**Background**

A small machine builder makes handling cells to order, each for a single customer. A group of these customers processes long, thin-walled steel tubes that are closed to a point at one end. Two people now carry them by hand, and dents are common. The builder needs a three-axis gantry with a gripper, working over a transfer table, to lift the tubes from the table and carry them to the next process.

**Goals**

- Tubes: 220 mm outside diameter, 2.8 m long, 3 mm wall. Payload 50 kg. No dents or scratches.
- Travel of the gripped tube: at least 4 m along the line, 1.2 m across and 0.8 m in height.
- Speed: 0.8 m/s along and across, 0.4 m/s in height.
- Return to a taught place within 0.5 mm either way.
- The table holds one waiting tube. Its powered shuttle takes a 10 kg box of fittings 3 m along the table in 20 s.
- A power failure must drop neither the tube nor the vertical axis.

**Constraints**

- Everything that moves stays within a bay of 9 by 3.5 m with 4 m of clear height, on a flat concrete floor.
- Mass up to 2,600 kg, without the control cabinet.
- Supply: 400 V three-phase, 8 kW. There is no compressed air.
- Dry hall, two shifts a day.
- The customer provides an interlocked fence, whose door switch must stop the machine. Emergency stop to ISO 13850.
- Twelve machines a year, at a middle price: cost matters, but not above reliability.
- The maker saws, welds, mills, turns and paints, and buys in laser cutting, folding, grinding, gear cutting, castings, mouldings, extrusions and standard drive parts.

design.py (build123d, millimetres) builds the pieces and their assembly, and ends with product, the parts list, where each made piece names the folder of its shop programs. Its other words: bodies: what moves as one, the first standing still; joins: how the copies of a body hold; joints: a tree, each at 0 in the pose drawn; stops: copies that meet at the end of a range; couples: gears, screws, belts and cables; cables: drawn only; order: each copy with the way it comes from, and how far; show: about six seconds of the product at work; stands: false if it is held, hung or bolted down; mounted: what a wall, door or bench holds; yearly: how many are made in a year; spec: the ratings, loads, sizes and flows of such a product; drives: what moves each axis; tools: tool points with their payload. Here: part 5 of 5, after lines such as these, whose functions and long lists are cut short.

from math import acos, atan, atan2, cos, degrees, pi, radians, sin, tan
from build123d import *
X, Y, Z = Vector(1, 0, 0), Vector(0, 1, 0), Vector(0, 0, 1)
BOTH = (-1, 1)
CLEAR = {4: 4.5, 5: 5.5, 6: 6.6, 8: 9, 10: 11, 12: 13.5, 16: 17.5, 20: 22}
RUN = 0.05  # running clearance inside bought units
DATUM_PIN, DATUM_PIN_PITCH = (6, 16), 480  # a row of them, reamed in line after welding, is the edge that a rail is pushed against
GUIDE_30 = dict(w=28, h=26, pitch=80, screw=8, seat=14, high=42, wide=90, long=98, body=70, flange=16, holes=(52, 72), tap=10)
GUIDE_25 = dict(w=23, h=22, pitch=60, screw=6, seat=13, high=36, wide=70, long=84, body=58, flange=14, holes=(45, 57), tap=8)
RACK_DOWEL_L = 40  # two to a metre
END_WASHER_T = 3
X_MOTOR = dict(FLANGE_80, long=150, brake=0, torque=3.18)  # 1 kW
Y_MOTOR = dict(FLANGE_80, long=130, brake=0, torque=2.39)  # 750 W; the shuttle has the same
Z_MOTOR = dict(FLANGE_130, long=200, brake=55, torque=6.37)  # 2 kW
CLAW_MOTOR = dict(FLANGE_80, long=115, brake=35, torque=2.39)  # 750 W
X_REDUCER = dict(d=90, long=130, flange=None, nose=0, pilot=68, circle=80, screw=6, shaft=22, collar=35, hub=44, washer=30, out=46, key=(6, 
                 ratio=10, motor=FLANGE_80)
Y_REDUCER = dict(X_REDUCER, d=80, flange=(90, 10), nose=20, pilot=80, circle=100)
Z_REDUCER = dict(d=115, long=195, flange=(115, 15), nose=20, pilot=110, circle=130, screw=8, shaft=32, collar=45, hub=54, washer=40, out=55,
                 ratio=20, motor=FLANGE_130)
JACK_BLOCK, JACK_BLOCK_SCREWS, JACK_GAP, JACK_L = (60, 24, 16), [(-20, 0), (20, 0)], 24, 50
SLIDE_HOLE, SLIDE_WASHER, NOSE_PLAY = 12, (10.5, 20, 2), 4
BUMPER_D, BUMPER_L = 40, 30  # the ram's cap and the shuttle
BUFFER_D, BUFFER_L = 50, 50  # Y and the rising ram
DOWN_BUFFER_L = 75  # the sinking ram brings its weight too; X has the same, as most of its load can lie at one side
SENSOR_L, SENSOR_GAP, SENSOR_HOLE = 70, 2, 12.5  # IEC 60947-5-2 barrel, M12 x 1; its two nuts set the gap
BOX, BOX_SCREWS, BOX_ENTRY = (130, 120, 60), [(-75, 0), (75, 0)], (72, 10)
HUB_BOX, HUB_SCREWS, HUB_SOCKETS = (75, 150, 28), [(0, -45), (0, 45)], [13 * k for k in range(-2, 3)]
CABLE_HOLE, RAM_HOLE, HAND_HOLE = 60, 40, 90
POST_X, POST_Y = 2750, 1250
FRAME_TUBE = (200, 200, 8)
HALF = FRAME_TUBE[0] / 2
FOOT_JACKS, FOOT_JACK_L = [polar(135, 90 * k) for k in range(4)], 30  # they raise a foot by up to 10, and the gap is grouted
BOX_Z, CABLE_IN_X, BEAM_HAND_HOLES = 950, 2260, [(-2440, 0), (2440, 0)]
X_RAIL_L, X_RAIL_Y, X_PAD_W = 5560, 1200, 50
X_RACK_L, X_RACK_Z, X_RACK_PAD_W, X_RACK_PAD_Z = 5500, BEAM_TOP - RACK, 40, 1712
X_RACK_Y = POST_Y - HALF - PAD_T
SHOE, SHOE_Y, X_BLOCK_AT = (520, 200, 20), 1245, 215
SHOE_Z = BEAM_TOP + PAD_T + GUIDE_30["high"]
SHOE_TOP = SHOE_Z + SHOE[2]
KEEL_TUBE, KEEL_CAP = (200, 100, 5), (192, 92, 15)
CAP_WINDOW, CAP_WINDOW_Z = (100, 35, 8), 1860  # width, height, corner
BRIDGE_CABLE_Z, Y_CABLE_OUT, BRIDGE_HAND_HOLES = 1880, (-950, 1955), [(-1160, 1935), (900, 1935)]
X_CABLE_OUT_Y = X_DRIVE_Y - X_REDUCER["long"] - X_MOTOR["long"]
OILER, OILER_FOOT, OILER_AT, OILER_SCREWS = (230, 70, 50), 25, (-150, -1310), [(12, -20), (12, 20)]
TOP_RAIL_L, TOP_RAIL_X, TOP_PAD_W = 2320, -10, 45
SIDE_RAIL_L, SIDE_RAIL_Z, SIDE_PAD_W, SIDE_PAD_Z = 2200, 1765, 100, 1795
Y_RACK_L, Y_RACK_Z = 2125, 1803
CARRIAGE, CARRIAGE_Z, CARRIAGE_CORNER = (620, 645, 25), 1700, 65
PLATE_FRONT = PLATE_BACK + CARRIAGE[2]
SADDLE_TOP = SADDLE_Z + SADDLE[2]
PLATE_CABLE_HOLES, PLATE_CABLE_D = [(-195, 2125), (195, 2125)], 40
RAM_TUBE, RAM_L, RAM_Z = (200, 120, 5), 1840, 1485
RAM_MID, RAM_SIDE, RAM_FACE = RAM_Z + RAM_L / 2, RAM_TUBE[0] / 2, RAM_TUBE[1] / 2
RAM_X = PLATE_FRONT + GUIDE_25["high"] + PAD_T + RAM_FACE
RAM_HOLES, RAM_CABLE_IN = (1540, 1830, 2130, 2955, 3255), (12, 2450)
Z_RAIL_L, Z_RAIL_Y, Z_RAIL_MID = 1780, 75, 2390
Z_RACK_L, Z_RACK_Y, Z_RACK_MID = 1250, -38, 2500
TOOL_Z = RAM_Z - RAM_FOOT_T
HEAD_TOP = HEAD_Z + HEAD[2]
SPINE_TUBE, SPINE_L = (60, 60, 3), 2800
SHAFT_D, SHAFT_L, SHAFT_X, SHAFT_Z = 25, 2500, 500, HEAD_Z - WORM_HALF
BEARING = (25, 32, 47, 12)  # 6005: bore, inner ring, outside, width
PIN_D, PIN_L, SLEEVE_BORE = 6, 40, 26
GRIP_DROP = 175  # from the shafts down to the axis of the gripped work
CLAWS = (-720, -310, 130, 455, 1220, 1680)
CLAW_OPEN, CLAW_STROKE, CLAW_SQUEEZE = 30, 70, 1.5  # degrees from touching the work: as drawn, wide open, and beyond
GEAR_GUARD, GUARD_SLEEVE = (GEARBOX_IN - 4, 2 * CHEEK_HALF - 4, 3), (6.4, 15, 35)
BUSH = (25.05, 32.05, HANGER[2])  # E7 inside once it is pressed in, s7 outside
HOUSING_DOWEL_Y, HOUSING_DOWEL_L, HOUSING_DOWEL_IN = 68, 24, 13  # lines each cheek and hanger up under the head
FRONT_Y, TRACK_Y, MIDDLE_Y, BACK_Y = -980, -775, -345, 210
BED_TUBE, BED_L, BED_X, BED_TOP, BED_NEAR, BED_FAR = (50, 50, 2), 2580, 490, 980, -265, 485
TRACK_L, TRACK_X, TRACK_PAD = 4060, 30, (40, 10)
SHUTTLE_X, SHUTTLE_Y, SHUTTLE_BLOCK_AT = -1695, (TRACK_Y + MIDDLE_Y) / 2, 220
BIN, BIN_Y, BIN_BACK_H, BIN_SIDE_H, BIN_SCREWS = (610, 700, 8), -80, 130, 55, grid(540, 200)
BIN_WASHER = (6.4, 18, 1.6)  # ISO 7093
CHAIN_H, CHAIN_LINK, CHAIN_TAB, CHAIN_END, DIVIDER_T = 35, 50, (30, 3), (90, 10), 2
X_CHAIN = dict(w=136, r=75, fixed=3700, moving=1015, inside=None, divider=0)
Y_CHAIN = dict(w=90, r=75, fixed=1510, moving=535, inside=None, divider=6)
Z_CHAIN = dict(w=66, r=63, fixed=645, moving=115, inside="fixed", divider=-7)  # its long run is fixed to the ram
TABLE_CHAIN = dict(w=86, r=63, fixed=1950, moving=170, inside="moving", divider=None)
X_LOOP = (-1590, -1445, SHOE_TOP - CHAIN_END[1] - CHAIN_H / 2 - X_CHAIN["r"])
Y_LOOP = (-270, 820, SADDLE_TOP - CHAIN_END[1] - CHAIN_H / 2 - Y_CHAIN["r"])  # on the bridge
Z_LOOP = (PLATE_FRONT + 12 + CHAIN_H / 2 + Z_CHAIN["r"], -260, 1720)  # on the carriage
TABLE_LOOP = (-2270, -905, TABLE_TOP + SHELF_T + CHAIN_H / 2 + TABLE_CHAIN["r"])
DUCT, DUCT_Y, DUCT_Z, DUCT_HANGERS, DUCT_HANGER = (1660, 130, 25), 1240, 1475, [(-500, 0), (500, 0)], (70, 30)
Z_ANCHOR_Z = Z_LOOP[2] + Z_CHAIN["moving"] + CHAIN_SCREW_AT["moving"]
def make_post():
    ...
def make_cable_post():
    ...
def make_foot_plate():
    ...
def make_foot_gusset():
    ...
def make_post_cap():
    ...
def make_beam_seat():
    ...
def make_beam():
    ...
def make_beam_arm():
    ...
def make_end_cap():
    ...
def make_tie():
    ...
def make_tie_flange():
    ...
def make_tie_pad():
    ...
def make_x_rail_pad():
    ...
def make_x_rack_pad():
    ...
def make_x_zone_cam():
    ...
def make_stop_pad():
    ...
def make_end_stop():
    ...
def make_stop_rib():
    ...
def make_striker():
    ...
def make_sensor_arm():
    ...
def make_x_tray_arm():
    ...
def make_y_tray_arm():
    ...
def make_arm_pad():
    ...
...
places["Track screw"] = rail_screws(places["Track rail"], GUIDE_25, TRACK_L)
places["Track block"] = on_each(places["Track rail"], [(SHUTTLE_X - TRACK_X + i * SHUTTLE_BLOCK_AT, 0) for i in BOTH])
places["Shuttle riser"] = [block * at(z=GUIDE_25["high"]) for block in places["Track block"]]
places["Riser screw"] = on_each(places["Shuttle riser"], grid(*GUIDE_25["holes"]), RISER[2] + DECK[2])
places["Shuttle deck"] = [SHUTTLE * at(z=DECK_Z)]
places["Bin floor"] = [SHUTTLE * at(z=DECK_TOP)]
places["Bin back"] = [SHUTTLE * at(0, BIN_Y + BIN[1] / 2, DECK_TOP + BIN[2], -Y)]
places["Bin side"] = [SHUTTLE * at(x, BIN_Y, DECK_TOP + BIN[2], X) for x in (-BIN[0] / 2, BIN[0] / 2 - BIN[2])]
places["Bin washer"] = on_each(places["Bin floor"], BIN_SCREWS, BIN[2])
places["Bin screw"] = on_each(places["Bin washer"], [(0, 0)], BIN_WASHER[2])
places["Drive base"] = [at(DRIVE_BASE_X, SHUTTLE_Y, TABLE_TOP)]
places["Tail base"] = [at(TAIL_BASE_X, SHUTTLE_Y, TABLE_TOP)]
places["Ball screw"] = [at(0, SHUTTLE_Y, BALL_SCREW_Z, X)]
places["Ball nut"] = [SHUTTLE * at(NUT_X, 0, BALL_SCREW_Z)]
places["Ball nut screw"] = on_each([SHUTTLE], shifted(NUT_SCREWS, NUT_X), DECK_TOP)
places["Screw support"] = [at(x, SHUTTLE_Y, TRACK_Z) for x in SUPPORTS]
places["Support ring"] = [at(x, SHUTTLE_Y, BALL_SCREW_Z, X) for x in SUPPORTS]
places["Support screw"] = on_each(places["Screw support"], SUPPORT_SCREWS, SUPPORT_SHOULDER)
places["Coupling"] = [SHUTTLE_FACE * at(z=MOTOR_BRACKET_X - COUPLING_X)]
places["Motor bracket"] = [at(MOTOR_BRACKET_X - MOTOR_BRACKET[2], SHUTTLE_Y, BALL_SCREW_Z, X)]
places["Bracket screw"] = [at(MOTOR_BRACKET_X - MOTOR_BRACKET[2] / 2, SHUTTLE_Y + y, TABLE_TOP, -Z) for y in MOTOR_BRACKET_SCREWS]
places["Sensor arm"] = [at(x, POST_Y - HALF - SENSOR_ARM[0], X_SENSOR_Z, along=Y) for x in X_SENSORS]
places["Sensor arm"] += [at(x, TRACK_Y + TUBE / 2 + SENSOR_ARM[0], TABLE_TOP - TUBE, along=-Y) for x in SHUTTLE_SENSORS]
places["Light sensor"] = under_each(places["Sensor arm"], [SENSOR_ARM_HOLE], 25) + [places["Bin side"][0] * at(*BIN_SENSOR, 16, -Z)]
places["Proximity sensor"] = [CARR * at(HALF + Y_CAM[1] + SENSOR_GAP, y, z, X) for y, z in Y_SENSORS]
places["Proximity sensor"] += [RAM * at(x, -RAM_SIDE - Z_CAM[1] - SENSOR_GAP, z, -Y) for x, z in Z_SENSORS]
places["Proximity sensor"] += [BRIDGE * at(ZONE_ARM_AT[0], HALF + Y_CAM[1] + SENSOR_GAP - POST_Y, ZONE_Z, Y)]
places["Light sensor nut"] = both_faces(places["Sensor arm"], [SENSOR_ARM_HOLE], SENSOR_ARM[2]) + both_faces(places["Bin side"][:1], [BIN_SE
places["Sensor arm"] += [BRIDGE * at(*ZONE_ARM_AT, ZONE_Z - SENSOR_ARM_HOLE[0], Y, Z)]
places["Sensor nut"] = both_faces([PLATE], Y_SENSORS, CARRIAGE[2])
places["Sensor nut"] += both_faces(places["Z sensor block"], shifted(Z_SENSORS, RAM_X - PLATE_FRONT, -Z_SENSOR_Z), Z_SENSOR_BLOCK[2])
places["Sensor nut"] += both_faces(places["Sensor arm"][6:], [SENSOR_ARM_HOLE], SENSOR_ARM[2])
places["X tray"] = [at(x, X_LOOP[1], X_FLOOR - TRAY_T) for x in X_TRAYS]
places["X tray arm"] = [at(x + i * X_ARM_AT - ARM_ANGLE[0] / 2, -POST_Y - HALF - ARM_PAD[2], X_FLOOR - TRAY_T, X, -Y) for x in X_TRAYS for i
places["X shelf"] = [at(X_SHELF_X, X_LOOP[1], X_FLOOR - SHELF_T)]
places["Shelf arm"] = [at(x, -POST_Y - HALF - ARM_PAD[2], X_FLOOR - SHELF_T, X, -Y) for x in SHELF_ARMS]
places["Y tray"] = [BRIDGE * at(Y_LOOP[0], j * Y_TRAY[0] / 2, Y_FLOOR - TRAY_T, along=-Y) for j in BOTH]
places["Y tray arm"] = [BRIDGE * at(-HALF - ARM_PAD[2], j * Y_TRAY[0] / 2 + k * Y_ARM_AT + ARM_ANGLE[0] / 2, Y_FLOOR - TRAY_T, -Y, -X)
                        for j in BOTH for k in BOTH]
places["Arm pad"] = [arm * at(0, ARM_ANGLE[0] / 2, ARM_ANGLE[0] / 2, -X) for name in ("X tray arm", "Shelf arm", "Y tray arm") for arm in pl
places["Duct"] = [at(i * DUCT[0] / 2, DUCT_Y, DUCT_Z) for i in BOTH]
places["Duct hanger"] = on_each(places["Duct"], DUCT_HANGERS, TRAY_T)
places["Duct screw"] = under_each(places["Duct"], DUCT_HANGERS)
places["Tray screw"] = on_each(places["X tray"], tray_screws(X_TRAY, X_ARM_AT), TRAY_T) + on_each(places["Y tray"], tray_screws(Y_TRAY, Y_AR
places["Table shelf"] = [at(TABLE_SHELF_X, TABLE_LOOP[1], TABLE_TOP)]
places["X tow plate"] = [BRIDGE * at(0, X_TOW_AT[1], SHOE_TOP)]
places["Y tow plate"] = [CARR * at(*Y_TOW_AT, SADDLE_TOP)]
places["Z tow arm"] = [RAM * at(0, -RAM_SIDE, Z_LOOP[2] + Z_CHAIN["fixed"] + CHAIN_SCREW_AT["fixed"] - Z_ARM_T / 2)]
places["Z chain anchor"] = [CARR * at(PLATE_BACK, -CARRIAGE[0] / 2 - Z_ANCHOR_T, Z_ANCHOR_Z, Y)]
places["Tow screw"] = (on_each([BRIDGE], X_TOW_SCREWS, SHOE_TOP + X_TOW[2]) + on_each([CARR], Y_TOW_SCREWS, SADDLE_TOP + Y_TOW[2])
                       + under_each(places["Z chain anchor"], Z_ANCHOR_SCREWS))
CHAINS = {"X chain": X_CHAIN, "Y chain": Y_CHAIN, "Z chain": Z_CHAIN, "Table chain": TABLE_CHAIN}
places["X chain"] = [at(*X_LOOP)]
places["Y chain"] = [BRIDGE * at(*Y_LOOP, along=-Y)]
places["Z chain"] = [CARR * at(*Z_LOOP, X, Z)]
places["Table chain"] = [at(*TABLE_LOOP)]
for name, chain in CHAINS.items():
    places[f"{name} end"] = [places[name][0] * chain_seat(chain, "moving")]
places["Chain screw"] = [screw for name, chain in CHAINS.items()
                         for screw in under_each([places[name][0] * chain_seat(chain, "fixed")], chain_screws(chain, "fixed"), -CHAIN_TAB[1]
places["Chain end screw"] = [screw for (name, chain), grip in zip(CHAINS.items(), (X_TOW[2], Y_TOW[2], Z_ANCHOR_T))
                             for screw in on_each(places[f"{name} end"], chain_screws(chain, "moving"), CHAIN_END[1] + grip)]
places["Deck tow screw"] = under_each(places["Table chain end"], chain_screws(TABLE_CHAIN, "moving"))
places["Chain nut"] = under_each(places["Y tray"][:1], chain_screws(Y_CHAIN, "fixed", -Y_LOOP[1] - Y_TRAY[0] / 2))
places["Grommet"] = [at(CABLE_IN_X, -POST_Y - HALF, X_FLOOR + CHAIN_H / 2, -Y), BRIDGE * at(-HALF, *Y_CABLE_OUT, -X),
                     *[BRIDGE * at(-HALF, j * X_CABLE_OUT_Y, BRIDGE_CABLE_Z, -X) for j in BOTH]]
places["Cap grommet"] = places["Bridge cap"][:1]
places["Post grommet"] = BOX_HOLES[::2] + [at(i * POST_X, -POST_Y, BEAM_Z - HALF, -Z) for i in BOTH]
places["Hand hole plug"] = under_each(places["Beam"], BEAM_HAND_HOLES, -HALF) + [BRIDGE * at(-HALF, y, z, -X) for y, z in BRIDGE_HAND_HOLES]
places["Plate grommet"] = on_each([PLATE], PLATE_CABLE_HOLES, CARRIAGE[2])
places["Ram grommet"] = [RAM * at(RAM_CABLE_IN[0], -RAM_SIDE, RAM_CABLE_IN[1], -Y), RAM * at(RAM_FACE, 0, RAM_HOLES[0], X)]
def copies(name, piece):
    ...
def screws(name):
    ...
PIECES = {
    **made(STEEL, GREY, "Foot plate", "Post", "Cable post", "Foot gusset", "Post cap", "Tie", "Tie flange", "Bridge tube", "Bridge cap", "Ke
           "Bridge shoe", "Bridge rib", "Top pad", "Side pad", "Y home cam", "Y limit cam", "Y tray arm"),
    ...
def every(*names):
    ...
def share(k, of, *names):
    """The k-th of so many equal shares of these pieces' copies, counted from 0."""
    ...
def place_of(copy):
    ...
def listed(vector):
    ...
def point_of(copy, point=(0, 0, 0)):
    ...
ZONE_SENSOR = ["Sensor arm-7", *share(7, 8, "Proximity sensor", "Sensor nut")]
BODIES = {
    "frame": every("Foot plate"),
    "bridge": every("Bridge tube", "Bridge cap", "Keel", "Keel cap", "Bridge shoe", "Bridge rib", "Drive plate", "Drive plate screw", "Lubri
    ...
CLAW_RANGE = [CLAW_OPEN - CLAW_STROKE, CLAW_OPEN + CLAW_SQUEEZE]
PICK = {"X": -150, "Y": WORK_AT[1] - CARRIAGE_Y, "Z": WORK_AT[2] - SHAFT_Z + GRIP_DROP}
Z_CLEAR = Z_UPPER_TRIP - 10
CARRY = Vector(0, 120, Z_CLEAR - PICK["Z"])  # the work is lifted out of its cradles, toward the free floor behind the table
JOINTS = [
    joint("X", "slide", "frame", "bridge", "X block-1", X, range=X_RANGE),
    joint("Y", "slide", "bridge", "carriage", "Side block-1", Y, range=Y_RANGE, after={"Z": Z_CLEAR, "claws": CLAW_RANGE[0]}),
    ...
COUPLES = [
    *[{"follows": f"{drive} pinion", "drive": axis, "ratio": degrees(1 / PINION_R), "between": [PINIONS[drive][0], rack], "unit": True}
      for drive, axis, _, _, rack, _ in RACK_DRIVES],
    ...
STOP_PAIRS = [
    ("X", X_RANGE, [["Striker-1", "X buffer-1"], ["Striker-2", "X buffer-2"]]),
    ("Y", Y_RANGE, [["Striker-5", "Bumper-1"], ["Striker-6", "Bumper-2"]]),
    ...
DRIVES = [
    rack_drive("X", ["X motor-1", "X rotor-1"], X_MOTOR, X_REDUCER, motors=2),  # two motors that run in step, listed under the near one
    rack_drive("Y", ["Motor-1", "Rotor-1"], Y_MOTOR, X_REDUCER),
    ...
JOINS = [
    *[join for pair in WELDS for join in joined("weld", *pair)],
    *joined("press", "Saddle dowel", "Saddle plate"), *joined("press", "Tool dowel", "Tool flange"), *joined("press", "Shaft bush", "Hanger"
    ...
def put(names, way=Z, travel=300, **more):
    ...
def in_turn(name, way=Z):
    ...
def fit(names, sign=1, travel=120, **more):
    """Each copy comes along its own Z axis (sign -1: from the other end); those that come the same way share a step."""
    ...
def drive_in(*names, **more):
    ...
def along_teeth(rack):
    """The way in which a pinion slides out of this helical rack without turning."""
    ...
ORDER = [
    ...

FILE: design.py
    *in_turn("Y tray"), *drive_in(every("Tray screw")[12:]), *put(every("X chain", "X chain end")), *put(every("Y chain", "Y chain end")),
    *put("@carriage", along_teeth("Y rack-1")), *drive_in("Y block screw"),
    *put(every("X tow plate", "Y tow plate", "Lubricator")), *put(every("Z chain", "Z chain end"), -Y), *put("Z chain anchor", -Y),
    *drive_in("Tow screw", "Lubricator screw", every("Chain screw")[:6], "Chain end screw"), *fit("Chain nut", travel=20),
    *fit(share(2, 3, "Striker")), *drive_in(share(2, 3, "Striker screw")),
    {"put": ["@gripper"], "path": [[0, 0, -13], [0, -600, 0]]}, *drive_in("Tool screw"), *put("Workpiece", Z, 200),
]


# ================================================================ cables
POWER, Z_POWER, SIGNAL = (8, "#e07818 rubber"), (9, "#e07818 rubber"), (6, "#2c7a48 rubber")
CONTROL, SENSOR, GREASE = (5, "dark grey rubber"), (4, "dark grey rubber"), (6, "#d8d8d0 plastic")
LOOP_R, BEND_R, LEAD_PLAY, BUNDLE_PITCH, WINDOW_PITCH = 75, 32, 1, 10, 12
# The leads from the terminal box, named by what they feed, in their order across the chains
POWER_LEADS = {"X motor-1": POWER, "X motor-2": POWER, "Z brake-1": CONTROL, "Z motor-1": Z_POWER, "Claw brake-1": CONTROL, "Claw motor-1": POWER, "Motor-1": POWER}
SIGNAL_LEADS = {"Lubricator-1": CONTROL, ZONE_SENSOR[1]: SENSOR, "X encoder-1": SIGNAL, "X encoder-2": SIGNAL,
                "Claw encoder-1": SIGNAL, "Z encoder-1": SIGNAL, "Encoder-1": SIGNAL, "Sensor hub-1": SIGNAL}
LEADS = {**POWER_LEADS, **SIGNAL_LEADS, "Stop box-2": CONTROL}
IN_X_CHAIN = (list(POWER_LEADS), list(SIGNAL_LEADS))
IN_Y_CHAIN = (IN_X_CHAIN[0][2:], IN_X_CHAIN[1][4:])
Z_LANES = {"Claw brake-1": -11, "Claw motor-1": 0, "Claw encoder-1": 13}


def lane(corners, offset):
    """One cable's place in a bundle: the offset turns with the bundle at each corner."""
    corners, offset = [Vector(corner) for corner in corners], Vector(offset)
    ways = [(b - a).normalized() for a, b in zip(corners, corners[1:])]
    points = [corners[0] + offset]
    for corner, before, after in zip(corners[1:], ways, ways[1:]):
        mitre = offset.dot(after) / (1 + before.dot(after))
        points.append(corner + offset - before * mitre)
        offset -= (before + after) * mitre
    return points + [corners[-1] + offset]


def run(body, *corners, r=BEND_R):
    """Corners of a cable's way, measured from the body's own origin."""
    origin = {"bridge": BRIDGE, "carriage": CARR, "ram": RAM}.get(body, Location()).position
    return [(body, origin + Vector(corner), r) for corner in corners]


def cable(kind, way):
    """The way with its corners rounded."""
    legs = [b[1] - a[1] for a, b in zip(way, way[1:])]
    room = [leg.length / 2 for leg in legs]
    room[0], room[-1] = 2 * room[0], 2 * room[-1]
    through = [(way[0][0], way[0][1], legs[0])]
    for k, (body, corner, r) in enumerate(way[1:-1]):
        reach = min(r * tan(radians(legs[k].get_angle(legs[k + 1])) / 2), room[k], room[k + 1])
        for point, leg in ((corner - legs[k].normalized() * reach, legs[k]), (corner + legs[k + 1].normalized() * reach, legs[k + 1])):
            if (point - through[-1][1]).length > 1 and (point - way[-1][1]).length > 1:
                through.append((body, point, leg))
    through.append((way[-1][0], way[-1][1], legs[-1]))
    return {"d": kind[0], "finish": kind[1], "through": [[body, listed(point), listed(leg.normalized())] for body, point, leg in through]}


def through_chain(name, fixed_body, moving_body, across):
    chain, place = CHAINS[name], places[name][0]
    r = chain["r"]
    spots = [(fixed_body, chain["fixed"], -r), (fixed_body, -r, -r), (fixed_body, -r, r), (moving_body, chain["moving"], r)]
    return [(body, (place * Pos(x, across, z)).position, LOOP_R) for body, x, z in spots]


def across_chain(lead, chain, sides):
    """Power leads lie side by side on one side of the divider, signal leads on the other."""
    way, side = (-1, sides[0][::-1]) if lead in sides[0] else (1, sides[1])
    widths = [LEADS[other][0] + LEAD_PLAY for other in side[:side.index(lead) + 1]]
    return chain["divider"] + way * (DIVIDER_T / 2 + sum(widths) - widths[-1] / 2)


def in_rows(lead, sides, pitch):
    """Across and up, where the power leads lie in a row over the signal leads."""
    up, side = (1, sides[0]) if lead in sides[0] else (-1, sides[1])
    return (side.index(lead) - (len(side) - 1) / 2) * pitch, up * pitch / 2


def plug(copy, motor, origin=Location()):
    part = copy.rpartition("-")[0].split()[-1].lower()
    return point_of(copy, motor_plug(motor, part)) - origin.position


def tail(sensor, origin=Location()):
    return point_of(sensor, (0, 0, SENSOR_L)) - origin.position


X_CHAIN_LOW, X_CHAIN_HIGH = (X_LOOP[2] + j * X_CHAIN["r"] for j in BOTH)
BOX_ENTRY_Y = HALF + BOX_ENTRY[1] - POST_Y


def from_box(lead, *corners):
    """From the terminal box up the post and into the beam, in a bundle of four by four."""
    tier, column = divmod(list(reversed(LEADS)).index(lead), 4)
    post = [(POST_X, BOX_ENTRY_Y, BOX_Z), (POST_X, -POST_Y, BOX_Z), (POST_X, -POST_Y, X_CHAIN_LOW)]
    return run("frame", *lane([*post, *corners], Vector(tier - 1.5, 0, 1.5 - column) * BUNDLE_PITCH))


def to_stop_box(lead):
    return from_box(lead, (-POST_X, -POST_Y, X_CHAIN_LOW), (-POST_X, -POST_Y, BOX_Z), (-POST_X, BOX_ENTRY_Y, BOX_Z))


def at_window(lead, y):
    """The lead's place as it passes through the bridge's cap, at this y."""
    across, up = in_rows(lead, IN_X_CHAIN, WINDOW_PITCH)
    return Vector(across, y, CAP_WINDOW_Z + up)


def to_bridge(lead):
    """Out of the beam, through the X chain and up through the tow plate."""
    across = across_chain(lead, X_CHAIN, IN_X_CHAIN)
    y = X_LOOP[1] + across
    top = at_window(lead, y)
    return (from_box(lead, (CABLE_IN_X, -POST_Y, X_CHAIN_LOW), (CABLE_IN_X, y, X_CHAIN_LOW)) + through_chain("X chain", "frame", "bridge", across)
            + run("bridge", (top.X, y, X_CHAIN_HIGH), top))


def to_lubricator(lead):
    turn = at_window(lead, OILER_AT[1])
    return to_bridge(lead) + run("bridge", turn, (*OILER_AT, turn.Z))


def to_outlet(lead, y, z):
    """Along the inside of the bridge, to turn toward its back wall at (y, z)."""
    start = at_window(lead, -1200)
    return to_bridge(lead) + run("bridge", start, (start.X, -1060, z), (start.X, y, z))


def to_x_motor(lead):
    mouth = plug(lead, X_MOTOR, BRIDGE)
    z = BRIDGE_CABLE_Z + in_rows(lead, IN_X_CHAIN, WINDOW_PITCH)[1]
    return to_outlet(lead, mouth.Y, z) + run("bridge", (mouth.X, mouth.Y, z), mouth)

def to_zone_sensor(lead):
    end, down, y, z, under = tail(lead, BRIDGE), -HALF - 13, -X_CABLE_OUT_Y, BRIDGE_CABLE_Z - 10, SHOE_TOP - KEEL_TUBE[1] - 8
    return to_outlet(lead, y, z) + run("bridge", (down, y, z), (down, y, under), (end.X, y - 50, under), (end.X, end.Y + 90, under), end + Y * 40, end, r=15)


def to_carriage(lead):
    """On through the bridge and the Y chain."""
    (along, up), across = in_rows(lead, IN_Y_CHAIN, BUNDLE_PITCH), across_chain(lead, Y_CHAIN, IN_Y_CHAIN)
    out_y, out_z = Y_CABLE_OUT[0] + along, Y_CABLE_OUT[1] + up
    lane_x, low = Y_LOOP[0] + across, Y_LOOP[2] - Y_CHAIN["r"]
    return to_outlet(lead, out_y, out_z) + run("bridge", (lane_x, out_y, out_z), (lane_x, -780, low)) + through_chain("Y chain", "bridge", "carriage", across)


def past_y_chain(lead, y):
    """Where the lead lies at this y, after it has left the Y chain."""
    return Vector(Y_LOOP[0] + across_chain(lead, Y_CHAIN, IN_Y_CHAIN), y, Y_LOOP[2] + Y_CHAIN["r"])


def to_z_motor(lead, rise_y):
    mouth = plug(lead, Z_MOTOR, CARR)
    return to_carriage(lead) + run("carriage", past_y_chain(lead, rise_y), (mouth.X, rise_y, mouth.Z), mouth)


def to_y_motor(lead, step):
    mouth, (y, z), down = plug(lead, Y_MOTOR, CARR), PLATE_CABLE_HOLES[1], PLATE_FRONT + 120 + step
    y, z = y - 6 + step, z + 7
    return to_carriage(lead) + run("carriage", past_y_chain(lead, y + 40), (-200, y, z), (down, y, z),
                                   (down, mouth.Y, mouth.Z + 35 + step), mouth + Z * (35 + step), mouth)


def to_claw_motor(lead):
    mouth, side = plug(lead, CLAW_MOTOR, RAM), Z_LANES[lead]
    edge, y = past_y_chain(lead, -CARRIAGE[0] / 2 - 30 + side), Z_LOOP[1] + side
    fixed_x, moving_x, in_x, in_z = Z_LOOP[0] + Z_CHAIN["r"], Z_LOOP[0] - Z_CHAIN["r"] - RAM_X, RAM_CABLE_IN[0] - side, RAM_CABLE_IN[1]
    spine_z = HEAD_TOP + SPINE_TUBE[1] + 8
    return (to_carriage(lead) + run("carriage", edge, (fixed_x - 60, edge.Y, edge.Z), (fixed_x, y, Z_ANCHOR_Z + 70))
            + through_chain("Z chain", "ram", "carriage", -side)[::-1]
            + run("ram", (moving_x, y, in_z), (in_x, y, in_z), (in_x, side, in_z), (in_x, side, RAM_HOLES[0]), (RAM_FACE + 50, side, RAM_HOLES[0]),
                  (RAM_FACE + 110, side, TOOL_Z - 10), (520, side, spine_z), (mouth.X - 40 - mouth.Z + spine_z, side, spine_z), mouth - X * 45, mouth))


def hub_socket(k, j):
    return Vector(TOP_RAIL_X + HUB_SOCKETS[k], j * (HUB_BOX[1] / 2 + 10), SADDLE_TOP + 18)


def to_hub_trunk(lead):
    socket = hub_socket(0, 1)
    return to_carriage(lead) + run("carriage", past_y_chain(lead, 215), socket + Vector(-100, 45, 0), socket + Y * 45, socket)


def to_hub(number, k, j):
    """From a sensor on the carriage's front, through the near (j = -1) or far hole, to socket k of the distributor."""
    sensor, socket, (y, z) = f"Proximity sensor-{number}", hub_socket(k, j), PLATE_CABLE_HOLES[j > 0]
    y, z = y - j * 5 * (k - 2), z - 4
    out = tail(sensor, CARR) + place_of(sensor).z_axis.direction * (33 - 5 * k)
    return run("carriage", tail(sensor, CARR), out, (out.X, y, z), (socket.X, y, socket.Z), socket, r=15)


def from_x_sensor(k):
    start, y, z = tail(f"Light sensor-{k + 1}"), DUCT_Y - 22 - 6 * k, DUCT_Z + 8
    box = point_of("Stop box-1", (BOX[0] / 2, 20 * (k - 1), BOX[2] / 2))
    over = DUCT_Z + DUCT[2] + 6
    return run("frame", start, (start.X, start.Y, over), (start.X, y, over), (start.X + 80, y, z), (POST_X - 230 + 6 * k, y, z),
               (POST_X - 230 + 6 * k, box.Y, z - 6 * k), (box.X, box.Y, z - 6 * k), box, r=15)


def to_table_box(k, x, y):
    """Down at (x, y), then along the lower frame to gland k of the table's box."""
    box = point_of("Table box-1", (BOX[0] / 2, 22 + 14 * (k // 3), 18 + 14 * (k % 3)))
    track, turn = MIDDLE_Y - 70 + 14 * (k % 3), box.X + 80 + 14 * (k % 3)
    return run("frame", (x, y, box.Z), (x, track, box.Z), (turn, track, box.Z), (turn, box.Y, box.Z), box)


def from_shuttle_motor(part, gland):
    mouth = plug(part, Y_MOTOR)
    return run("frame", mouth, mouth + Y * 45) + to_table_box(gland, mouth.X - 40, mouth.Y + 45)


def from_bin_sensor():
    start, high, low = tail("Light sensor-7"), TABLE_LOOP[2] + TABLE_CHAIN["r"], TABLE_LOOP[2] - TABLE_CHAIN["r"]
    beside, drop = SHUTTLE_X - BIN[0] / 2 - 15, TABLE_LOOP[0] + TABLE_CHAIN["fixed"] + 90
    return (run("shuttle", start, start - X * 20, start + Vector(-20, -80, 0), (beside, TABLE_LOOP[1], high), r=15)
            + through_chain("Table chain", "frame", "shuttle", 0)[::-1] + run("frame", (drop, TABLE_LOOP[1], low)) + to_table_box(0, drop, TABLE_LOOP[1]))


def to_x_block(i, j):
    """Grease line from the lubricator to the inner end of an X block, under the bridge's shoe."""
    outlet = Vector(OILER_AT[0] - 86 + 5 * i, OILER_AT[1] + j * OILER[1] / 2, SHOE_TOP + OILER_FOOT + 15)
    port = Vector(i * (X_BLOCK_AT - GUIDE_30["long"] / 2), j * X_RAIL_Y, SHOE_Z - 8)
    back, drop, level = -HALF - 4, X_RACK_Y - 14 - 4 * i, SHOE_TOP + 13 - 4 * i
    if j < 0:
        way = [outlet - Y * 20, (outlet.X, outlet.Y - 20, port.Z), (outlet.X, OILER_AT[1] - 10 * i, port.Z), (port.X - 45 * i, port.Y - 60, port.Z)]
    else:
        way = [outlet + Y * (60 - 5 * i), (back, -X_RACK_Y - 8 * i, level), (back, drop, level), (back + 5 * i, drop, port.Z), (back + 5 * i, X_RACK_Y + 28, port.Z)]
    return run("bridge", outlet, *way, port - X * 45 * i, port, r=20)


# Supply rails, all from the separate cabinet (400 V three-phase, 8 kVA, behind a lockable isolator, a 16 A breaker and a type B
# residual-current device), through keyed sockets on the boxes:
#   400 V motor power, one fused servo drive each, on screened chain cable that no chain bends tighter than 7.5 diameters:
#     4 x 0.75 mm2 (12 A) for X1 and X2, 2.8 A (8.4 A peak), and for Y, claws and shuttle, 2.1 A (6.3 A peak); 4 x 1.5 mm2 (16 A) for Z, 5 A (15 A peak).
#     Without power each drive shorts its motor's windings, which brakes X and Y.
#   Earth: the fourth core of each power lead goes to its motor's case; the cabinet's leads earth frame and table at the boxes' studs.
#   5 V 0.2 A from each drive to its motor's encoder, on a green lead.
#   24 V, fused at 5 A: Z brake 0.9 A and claw brake 0.4 A, from their drives' brake outputs, on grey leads of their own; lubricator 0.3 A;
#     three Y and four Z sensors to the distributor on the carriage, and by its trunk to the controller's inputs; the zone sensor by its own lead;
#     three X sensors to the stop box on the far post; three shuttle sensors and the bin's sensor to the table's box.
#   The terminal box's power socket carries 15 phases and 4 brake cores; its signal socket 30 encoder, 16 sensor and lubricator and 12 safety cores.
#   The two stop buttons, and through the safety socket the fence's door switch and the button outside it, lie in series in both channels
#   of the cabinet's safety relay: the drives stop, the brakes fall in and the torque is taken off. The worm keeps the claws closed.
#   The claws close to their rated torque; the angle at which they stall tells the controller that the work lies in the vees.
WAYS = {
    **{lead: to_x_motor(lead) for lead in every("X motor", "X encoder")},
    **{lead: to_y_motor(lead, step) for lead, step in (("Motor-1", 0), ("Encoder-1", 12))},
    **{lead: to_z_motor(lead, rise_y) for lead, rise_y in (("Z motor-1", 175), ("Z brake-1", 175), ("Z encoder-1", 150))},
    **{lead: to_claw_motor(lead) for lead in Z_LANES},
    **{lead: way(lead) for lead, way in (("Sensor hub-1", to_hub_trunk), (ZONE_SENSOR[1], to_zone_sensor), ("Lubricator-1", to_lubricator), ("Stop box-2", to_stop_box))},
}
CABLES = [
    *[cable(LEADS[lead], way) for lead, way in WAYS.items()],
    *[cable(SENSOR, to_hub(*way)) for way in ((1, 0, -1), (2, 4, 1), (3, 3, 1), (4, 1, -1), (5, 2, -1), (6, 3, -1), (7, 4, -1))],
    *[cable(SENSOR, from_x_sensor(k)) for k in range(3)],
    cable(POWER, from_shuttle_motor("Motor-2", 2)), cable(SIGNAL, from_shuttle_motor("Encoder-2", 1)), cable(SENSOR, from_bin_sensor()),
    *[cable(SENSOR, run("frame", start) + to_table_box(k, start.X, start.Y)) for k in (3, 4, 5) for start in [tail(f"Light sensor-{k + 1}")]],
    *[cable(GREASE, to_x_block(i, j)) for i in BOTH for j in BOTH],
]

if __name__ == "__main__":
    assembly = Compound(children=[
        *copies("Foot plate", make_foot_plate()),  # Foot plate
        *copies("Post", make_post()),  # Post
        *copies("Cable post", make_cable_post()),  # Cable post
        *copies("Foot gusset", make_foot_gusset()),  # Foot gusset
        *copies("Post cap", make_post_cap()),  # Post cap
        *copies("Levelling screw", make_set_screw(16, FOOT_JACK_L)),  # Levelling screw
        *copies("Anchor", make_anchor()),  # Anchor
        *copies("Anchor washer", make_ring(21, 37, 3)),  # Anchor washer
        *copies("Anchor nut", make_nut(20, 30, 18)),  # Anchor nut
        *copies("Beam", make_beam()),  # Beam
        *copies("Beam seat", make_beam_seat()),  # Beam seat
        *screws("Beam screw"),  # Beam screw
        *copies("End cap", make_end_cap()),  # End cap
        *copies("Beam arm", make_beam_arm()),  # Beam arm
        *copies("Arm cap", make_end_cap()),  # Arm cap
        *copies("Tie", make_tie()),  # Tie
        *copies("Tie flange", make_tie_flange()),  # Tie flange
        *copies("Tie pad", make_tie_pad()),  # Tie pad
        *screws("Tie screw"),  # Tie screw
        *copies("Stop pad", make_stop_pad()),  # Stop pad
        *copies("End stop", make_end_stop()),  # End stop
        *copies("Stop rib", make_stop_rib()),  # Stop rib
        *copies("Terminal box", make_terminal_box()),  # Terminal box
        *copies("Stop box", make_small_box()),  # Stop box
        *copies("Stop button", make_stop_button()),  # Stop button
        *copies("X rail pad", make_x_rail_pad()),  # X rail pad
        *copies("X rail", make_rail(GUIDE_30, X_RAIL_L)),  # X rail
        *screws("X rail screw"),  # X rail screw
        *copies("X rail pin", make_dowel(*DATUM_PIN)),  # X rail pin
        *copies("X block", make_block(GUIDE_30)),  # X block
        *screws("X block screw"),  # X block screw
        *copies("X rack pad", make_x_rack_pad()),  # X rack pad
        *copies("X rack", make_rack(X_RACK_L)),  # X rack
        *screws("X rack screw"),  # X rack screw
        *copies("X rack dowel", make_dowel(8, RACK_DOWEL_L)),  # X rack dowel
        *copies("X zone cam", make_x_zone_cam()),  # X zone cam
        *copies("Bridge tube", make_bridge_tube()),  # Bridge tube
        *copies("Bridge cap", make_bridge_cap()),  # Bridge cap
        *copies("Keel", make_keel()),  # Keel
        *copies("Keel cap", make_keel_cap()),  # Keel cap
        *copies("Bridge shoe", make_bridge_shoe()),  # Bridge shoe
        *copies("Bridge rib", make_bridge_rib()),  # Bridge rib
        *copies("Drive plate", make_drive_plate()),  # Drive plate
        *screws("Drive plate screw"),  # Drive plate screw
        *copies("Lubricator", make_lubricator()),  # Lubricator
        *screws("Lubricator screw"),  # Lubricator screw
        *copies("Top pad", make_top_pad()),  # Top pad
        *copies("Top rail", make_rail(GUIDE_25, TOP_RAIL_L)),  # Top rail
        *screws("Top rail screw"),  # Top rail screw
        *copies("Top rail pin", make_dowel(*DATUM_PIN)),  # Top rail pin
        *copies("Side pad", make_side_pad()),  # Side pad
        *copies("Side rail", make_rail(GUIDE_25, SIDE_RAIL_L)),  # Side rail
        *screws("Side rail screw"),  # Side rail screw
        *copies("Side rail pin", make_dowel(*DATUM_PIN)),  # Side rail pin
        *copies("Top block", make_block(GUIDE_25)),  # Top block
        *copies("Side block", make_block(GUIDE_25)),  # Side block
        *screws("Y block screw"),  # Y block screw
        *copies("Y rack", make_rack(Y_RACK_L)),  # Y rack
        *screws("Y rack screw"),  # Y rack screw
        *copies("Y rack dowel", make_dowel(8, RACK_DOWEL_L)),  # Y rack dowel
        *copies("Y home cam", make_y_home_cam()),  # Y home cam
        *copies("Y limit cam", make_y_limit_cam()),  # Y limit cam
        *copies("Carriage plate", make_carriage_plate()),  # Carriage plate
        *copies("Saddle plate", make_saddle_plate()),  # Saddle plate
        *screws("Saddle screw"),  # Saddle screw
        *copies("Saddle dowel", make_dowel(8, 30)),  # Saddle dowel
        *copies("Saddle brace", make_saddle_brace()),  # Saddle brace
        *screws("Brace screw"),  # Brace screw
        *copies("Z stop", make_z_stop()),  # Z stop
        *screws("Z stop screw"),  # Z stop screw
        *copies("Lock block", make_lock_block()),  # Lock block
        *screws("Lock block screw"),  # Lock block screw
        *copies("Lock plunger", make_lock_plunger()),  # Lock plunger
        *copies("Lock pin", make_lock_pin()),  # Lock pin
        *copies("Z sensor block", make_z_sensor_block()),  # Z sensor block
        *screws("Sensor block screw"),  # Sensor block screw
        *copies("Sensor hub", make_sensor_hub()),  # Sensor hub
        *screws("Hub screw"),  # Hub screw
        *copies("Ram tube", make_ram_tube()),  # Ram tube
        *copies("Ram cap", make_ram_cap()),  # Ram cap
        *copies("Ram foot", make_ram_foot()),  # Ram foot
        *copies("Eye bolt", make_eye_bolt()),  # Eye bolt
        *copies("Z rack pad", make_z_rack_pad()),  # Z rack pad
        *copies("Z rail pad", make_z_rail_pad()),  # Z rail pad
        *copies("Z rail", make_rail(GUIDE_25, Z_RAIL_L)),  # Z rail
        *screws("Z rail screw"),  # Z rail screw
        *copies("Z rail pin", make_dowel(*DATUM_PIN)),  # Z rail pin
        *copies("Z block", make_block(GUIDE_25)),  # Z block
        *screws("Z block screw"),  # Z block screw
        *copies("Z rack", make_rack(Z_RACK_L)),  # Z rack
        *screws("Z rack screw"),  # Z rack screw
        *copies("Z rack dowel", make_dowel(8, RACK_DOWEL_L)),  # Z rack dowel
        *copies("Ram stop", make_ram_stop()),  # Ram stop
        *copies("Z long cam", make_z_long_cam()),  # Z long cam
        *copies("Z short cam", make_z_short_cam()),  # Z short cam
        *copies("Z home cam", make_z_home_cam()),  # Z home cam
        *copies("Lock lug", make_lock_lug()),  # Lock lug
        *screws("Lug screw"),  # Lug screw
        *copies("X buffer", make_bumper(BUFFER_D, DOWN_BUFFER_L)),  # X buffer
        *copies("Bumper", make_bumper(BUFFER_D, BUFFER_L)),  # Bumper
        *copies("Z bumper", make_bumper(BUMPER_D, BUMPER_L)),  # Z bumper
        *copies("Z up buffer", make_bumper(BUFFER_D, BUFFER_L)),  # Z up buffer
        *copies("Z down buffer", make_bumper(BUFFER_D, DOWN_BUFFER_L)),  # Z down buffer
        *copies("Shuttle bumper", make_bumper(BUMPER_D, BUMPER_L)),  # Shuttle bumper
        *copies("Striker", make_striker()),  # Striker
        *screws("Striker screw"),  # Striker screw
        *copies("Tool flange", make_tool_flange()),  # Tool flange
        *screws("Tool screw"),  # Tool screw
        *copies("Tool dowel", make_dowel(10, 26)),  # Tool dowel
        *copies("Head plate", make_head_plate()),  # Head plate
        *copies("Head rib", make_head_rib()),  # Head rib
        *copies("Flange strut", make_flange_strut()),  # Flange strut
        *copies("Rib cover", make_rib_cover()),  # Rib cover
        *copies("Spine", make_spine()),  # Spine
        *copies("Spine plug", make_tube_plug(SPINE_TUBE)),  # Spine plug
        *copies("Spine tab", make_spine_tab()),  # Spine tab
        *copies("Gearbox pad", make_gearbox_pad()),  # Gearbox pad
        *copies("Hanger pad", make_hanger_pad()),  # Hanger pad
        *copies("Hanger", make_hanger()),  # Hanger
        *copies("Worm hanger", make_worm_hanger()),  # Worm hanger
        *copies("Housing dowel", make_dowel(8, HOUSING_DOWEL_L)),  # Housing dowel
        *screws("Hanger screw"),  # Hanger screw
        *copies("Shaft bush", make_ring(*BUSH)),  # Shaft bush
        *copies("Gearbox cheek", make_gearbox_cheek()),  # Gearbox cheek
        *copies("Gearbox bar", make_gearbox_bar()),  # Gearbox bar
        *copies("Gearbox cover", make_gearbox_cover()),  # Gearbox cover
        *copies("Gearbox spacer", make_gearbox_spacer()),  # Gearbox spacer
        *screws("Cheek screw"),  # Cheek screw
        *screws("Cover screw"),  # Cover screw
        *copies("Gear guard", make_gear_guard()),  # Gear guard
        *copies("Guard sleeve", make_ring(*GUARD_SLEEVE)),  # Guard sleeve
        *screws("Guard screw"),  # Guard screw
        *screws("Gearbox screw"),  # Gearbox screw
        *copies("Bearing outer ring", make_ring(BEARING[1] + 2 * RUN, BEARING[2], BEARING[3])),  # Bearing outer ring
        *copies("Bearing inner ring", make_ring(BEARING[0], BEARING[1], BEARING[3])),  # Bearing inner ring
        *copies("Claw shaft", make_claw_shaft()),  # Claw shaft
        *copies("Claw", make_claw()),  # Claw
        *copies("Roller stud", make_roller_stud()),  # Roller stud
        *copies("Roller", make_roller()),  # Roller
        *copies("Claw pin", make_ring(PIN_D - 2, PIN_D, PIN_L)),  # Claw pin
        *copies("Claw gear", make_claw_gear()),  # Claw gear
        *copies("Gear sleeve", make_gear_sleeve()),  # Gear sleeve
        *copies("Gear pin", make_ring(PIN_D - 2, PIN_D, PIN_L)),  # Gear pin
        *copies("Vee pad", make_grip_pad()),  # Vee pad
        *copies("Worm reducer", make_worm_reducer()),  # Worm reducer
        *copies("Worm wheel", make_worm_wheel()),  # Worm wheel
        *copies("Worm", make_worm()),  # Worm
        *screws("Worm reducer screw"),  # Worm reducer screw
        *copies("Pinion", make_pinion(X_REDUCER)),  # Pinion
        *copies("End washer", make_ring(CLEAR[8], X_REDUCER["washer"], END_WASHER_T)),  # End washer
        *screws("Pinion screw"),  # Pinion screw
        *copies("Reducer", make_reducer(X_REDUCER)),  # Reducer
        *copies("Reducer input", make_reducer_input(X_REDUCER)),  # Reducer input
        *copies("Reducer output", make_reducer_output(X_REDUCER)),  # Reducer output
        *screws("Reducer screw"),  # Reducer screw
        *copies("Y reducer", make_reducer(Y_REDUCER)),  # Y reducer
        *copies("Y reducer input", make_reducer_input(Y_REDUCER)),  # Y reducer input
        *copies("Y reducer output", make_reducer_output(Y_REDUCER)),  # Y reducer output
        *screws("Y reducer screw"),  # Y reducer screw
        *copies("Y slide", make_y_slide()),  # Y slide
        *copies("Z pinion", make_pinion(Z_REDUCER)),  # Z pinion
        *copies("Z reducer output", make_reducer_output(Z_REDUCER)),  # Z reducer output
        *copies("Z end washer", make_ring(CLEAR[10], Z_REDUCER["washer"], END_WASHER_T)),  # Z end washer
        *screws("Z pinion screw"),  # Z pinion screw
        *copies("Z reducer", make_reducer(Z_REDUCER)),  # Z reducer
        *copies("Z reducer input", make_reducer_input(Z_REDUCER)),  # Z reducer input
        *screws("Z reducer screw"),  # Z reducer screw
        *copies("Z slide", make_z_slide()),  # Z slide
        *copies("Slide washer", make_ring(*SLIDE_WASHER)),  # Slide washer
        *screws("Slide screw"),  # Slide screw
        *copies("Jack block", make_jack_block()),  # Jack block
        *screws("Jack block screw"),  # Jack block screw
        *copies("Jack screw", make_set_screw(8, JACK_L)),  # Jack screw
        *copies("Jack nut", make_nut(8, 13, 6.8)),  # Jack nut
        *copies("X motor", make_motor(X_MOTOR)),  # X motor
        *copies("X rotor", make_rotor(X_MOTOR)),  # X rotor
        *copies("X encoder", make_encoder(X_MOTOR)),  # X encoder
        *copies("Motor", make_motor(Y_MOTOR)),  # Motor
        *copies("Rotor", make_rotor(Y_MOTOR)),  # Rotor
        *copies("Encoder", make_encoder(Y_MOTOR)),  # Encoder
        *copies("Z motor", make_motor(Z_MOTOR)),  # Z motor
        *copies("Z rotor", make_rotor(Z_MOTOR)),  # Z rotor
        *copies("Z brake", make_brake(Z_MOTOR)),  # Z brake
        *copies("Z encoder", make_encoder(Z_MOTOR)),  # Z encoder
        *copies("Claw motor", make_motor(CLAW_MOTOR)),  # Claw motor
        *copies("Claw rotor", make_rotor(CLAW_MOTOR)),  # Claw rotor
        *copies("Claw brake", make_brake(CLAW_MOTOR)),  # Claw brake
        *copies("Claw encoder", make_encoder(CLAW_MOTOR)),  # Claw encoder
        *screws("Motor screw"),  # Motor screw
        *screws("Z motor screw"),  # Z motor screw
        *screws("Clamp screw"),  # Clamp screw
        *copies("Table side", make_table_side()),  # Table side
        *copies("Table end", make_table_end()),  # Table end
        *copies("Table runner", make_table_runner()),  # Table runner
        *copies("Track runner", make_track_runner()),  # Track runner
        *copies("Table leg", make_table_leg()),  # Table leg
        *copies("Front cross tube", make_front_cross_tube()),  # Front cross tube
        *copies("Back cross tube", make_back_cross_tube()),  # Back cross tube
        *copies("Track cross tube", make_track_cross_tube()),  # Track cross tube
        *copies("Short cross tube", make_short_cross_tube()),  # Short cross tube
        *copies("Corner plate", make_corner_plate()),  # Corner plate
        *copies("Leveller", make_leveller()),  # Leveller
        *copies("Leveller nut", make_nut(16, 24, 14.8)),  # Leveller nut
        *copies("Castor", make_castor()),  # Castor
        *copies("Castor wheel", make_castor_wheel()),  # Castor wheel
        *copies("Column foot", make_column_foot()),  # Column foot
        *copies("Deck column", make_deck_column()),  # Deck column
        *copies("Deck slat", make_deck_slat()),  # Deck slat
        *copies("Stand tab", make_stand_tab()),  # Stand tab
        *copies("Deck end", make_deck_end()),  # Deck end
        *copies("Stand post", make_stand_post()),  # Stand post
        *copies("Stand bar", make_stand_bar()),  # Stand bar
        *copies("Stand strut", make_stand_strut()),  # Stand strut
        *copies("Bearer tie", make_stand_bar()),  # Bearer tie
        *copies("End post", make_end_post()),  # End post
        *copies("Bed rail", make_bed_rail()),  # Bed rail
        *copies("Bed bearer", make_bed_bearer()),  # Bed bearer
        *copies("Bed arm", make_bed_arm()),  # Bed arm
        *copies("Cradle", make_cradle()),  # Cradle
        *copies("Cradle pad", make_grip_pad()),  # Cradle pad
        *copies("Bed plug", make_tube_plug(BED_TUBE)),  # Bed plug
        *copies("Workpiece", make_workpiece()),  # Workpiece
        *copies("Box plate", make_box_plate()),  # Box plate
        *copies("Table box", make_small_box()),  # Table box
        *screws("Box screw"),  # Box screw
        *copies("Track pad", make_track_pad()),  # Track pad
        *copies("Track rail", make_rail(GUIDE_25, TRACK_L)),  # Track rail
        *screws("Track screw"),  # Track screw
        *copies("Track block", make_block(GUIDE_25)),  # Track block
        *copies("Shuttle riser", make_shuttle_riser()),  # Shuttle riser
        *screws("Riser screw"),  # Riser screw
        *copies("Shuttle deck", make_shuttle_deck()),  # Shuttle deck
        *copies("Bin floor", make_bin_floor()),  # Bin floor
        *copies("Bin back", make_bin_back()),  # Bin back
        *copies("Bin side", make_bin_side()),  # Bin side
        *copies("Bin washer", make_ring(*BIN_WASHER)),  # Bin washer
        *screws("Bin screw"),  # Bin screw
        *copies("Drive base", make_drive_base()),  # Drive base
        *copies("Tail base", make_tail_base()),  # Tail base
        *copies("Ball screw", make_ball_screw()),  # Ball screw
        *copies("Ball nut", make_ball_nut()),  # Ball nut
        *screws("Ball nut screw"),  # Ball nut screw
        *copies("Screw support", make_screw_support()),  # Screw support
        *copies("Support ring", make_support_ring()),  # Support ring
        *screws("Support screw"),  # Support screw
        *copies("Coupling", make_coupling()),  # Coupling
        *copies("Motor bracket", make_motor_bracket()),  # Motor bracket
        *screws("Bracket screw"),  # Bracket screw
        *copies("Sensor arm", make_sensor_arm()),  # Sensor arm
        *copies("Light sensor", make_sensor()),  # Light sensor
        *copies("Proximity sensor", make_sensor()),  # Proximity sensor
        *copies("Light sensor nut", make_nut(12, 18, 6)),  # Light sensor nut
        *copies("Sensor nut", make_nut(12, 18, 6)),  # Sensor nut
        *copies("X tray", make_x_tray()),  # X tray
        *copies("X tray arm", make_x_tray_arm()),  # X tray arm
        *copies("X shelf", make_x_shelf()),  # X shelf
        *copies("Shelf arm", make_shelf_arm()),  # Shelf arm
        *copies("Y tray", make_y_tray()),  # Y tray
        *copies("Y tray arm", make_y_tray_arm()),  # Y tray arm
        *copies("Arm pad", make_arm_pad()),  # Arm pad
        *copies("Duct", make_duct()),  # Duct
        *copies("Duct hanger", make_duct_hanger()),  # Duct hanger
        *screws("Duct screw"),  # Duct screw
        *screws("Tray screw"),  # Tray screw
        *copies("Table shelf", make_table_shelf()),  # Table shelf
        *copies("X tow plate", make_x_tow_plate()),  # X tow plate
        *copies("Y tow plate", make_y_tow_plate()),  # Y tow plate
        *copies("Z tow arm", make_z_tow_arm()),  # Z tow arm
        *copies("Z chain anchor", make_z_chain_anchor()),  # Z chain anchor
        *screws("Tow screw"),  # Tow screw
        *copies("X chain", make_chain(X_CHAIN)),  # X chain
        *copies("Y chain", make_chain(Y_CHAIN)),  # Y chain
        *copies("Z chain", make_chain(Z_CHAIN)),  # Z chain
        *copies("Table chain", make_chain(TABLE_CHAIN)),  # Table chain
        *copies("X chain end", make_chain_end(X_CHAIN)),  # X chain end
        *copies("Y chain end", make_chain_end(Y_CHAIN)),  # Y chain end
        *copies("Z chain end", make_chain_end(Z_CHAIN)),  # Z chain end
        *copies("Table chain end", make_chain_end(TABLE_CHAIN)),  # Table chain end
        *screws("Chain screw"),  # Chain screw
        *screws("Chain end screw"),  # Chain end screw
        *screws("Deck tow screw"),  # Deck tow screw
        *copies("Chain nut", make_nut(5, 8, 4.7)),  # Chain nut
        *copies("Grommet", make_grommet(CABLE_HOLE, FRAME_TUBE[2])),  # Grommet
        *copies("Post grommet", make_grommet(CABLE_HOLE, FRAME_TUBE[2])),  # Post grommet
        *copies("Plate grommet", make_grommet(PLATE_CABLE_D, CARRIAGE[2])),  # Plate grommet
        *copies("Ram grommet", make_grommet(RAM_HOLE, RAM_TUBE[2])),  # Ram grommet
        *copies("Cap grommet", make_cap_grommet()),  # Cap grommet
        *copies("Hand hole plug", make_hand_hole_plug()),  # Hand hole plug
    ])

product = {
    "name": "Three-axis gantry with claw gripper over a transfer table",
    "yearly": 12,
    "pieces": PIECES,
    "bodies": BODIES,
    "joins": JOINS,
    "joints": JOINTS,
    "couples": COUPLES,
    "stops": [{"joint": name, "at": end, "between": pair} for name, ends, pairs in STOP_PAIRS for end, pair in zip(ends, pairs)],
    "drives": DRIVES,
    "tools": [{"on": "Head plate-1", "at": listed(RAM.position + Vector((CLAWS[0] + CLAWS[-1]) / 2, 0, SHAFT_Z - GRIP_DROP)), "payload_kg": 50}],
    "cables": CABLES,
    "order": ORDER,
    "stands": False,  # the gantry is anchored to the floor
    "mounted": every("Foot plate", "Anchor", "Leveller"),  # the table isn't anchored: its weight holds its levellers on the floor
    "show": [
        {"move": {"X": -1000, "Y": -500, "Z": Z_CLEAR, "claws": CLAW_RANGE[0]}, "seconds": 1.5},
        {"move": {"X": PICK["X"], "Y": PICK["Y"], "shuttle": 200}, "seconds": 1.5},
        {"move": {"Z": PICK["Z"]}, "seconds": 0.5},
        {"move": {"claws": CLAW_OPEN}, "seconds": 1},
        {"move": {"Y": PICK["Y"] + CARRY.Y, "Z": Z_CLEAR, "work": CARRY.length, "shuttle": 0}, "seconds": 1.5},
    ],
    "spec": {"grams": 2570000, "volts": 400, "watts": 8000},
}
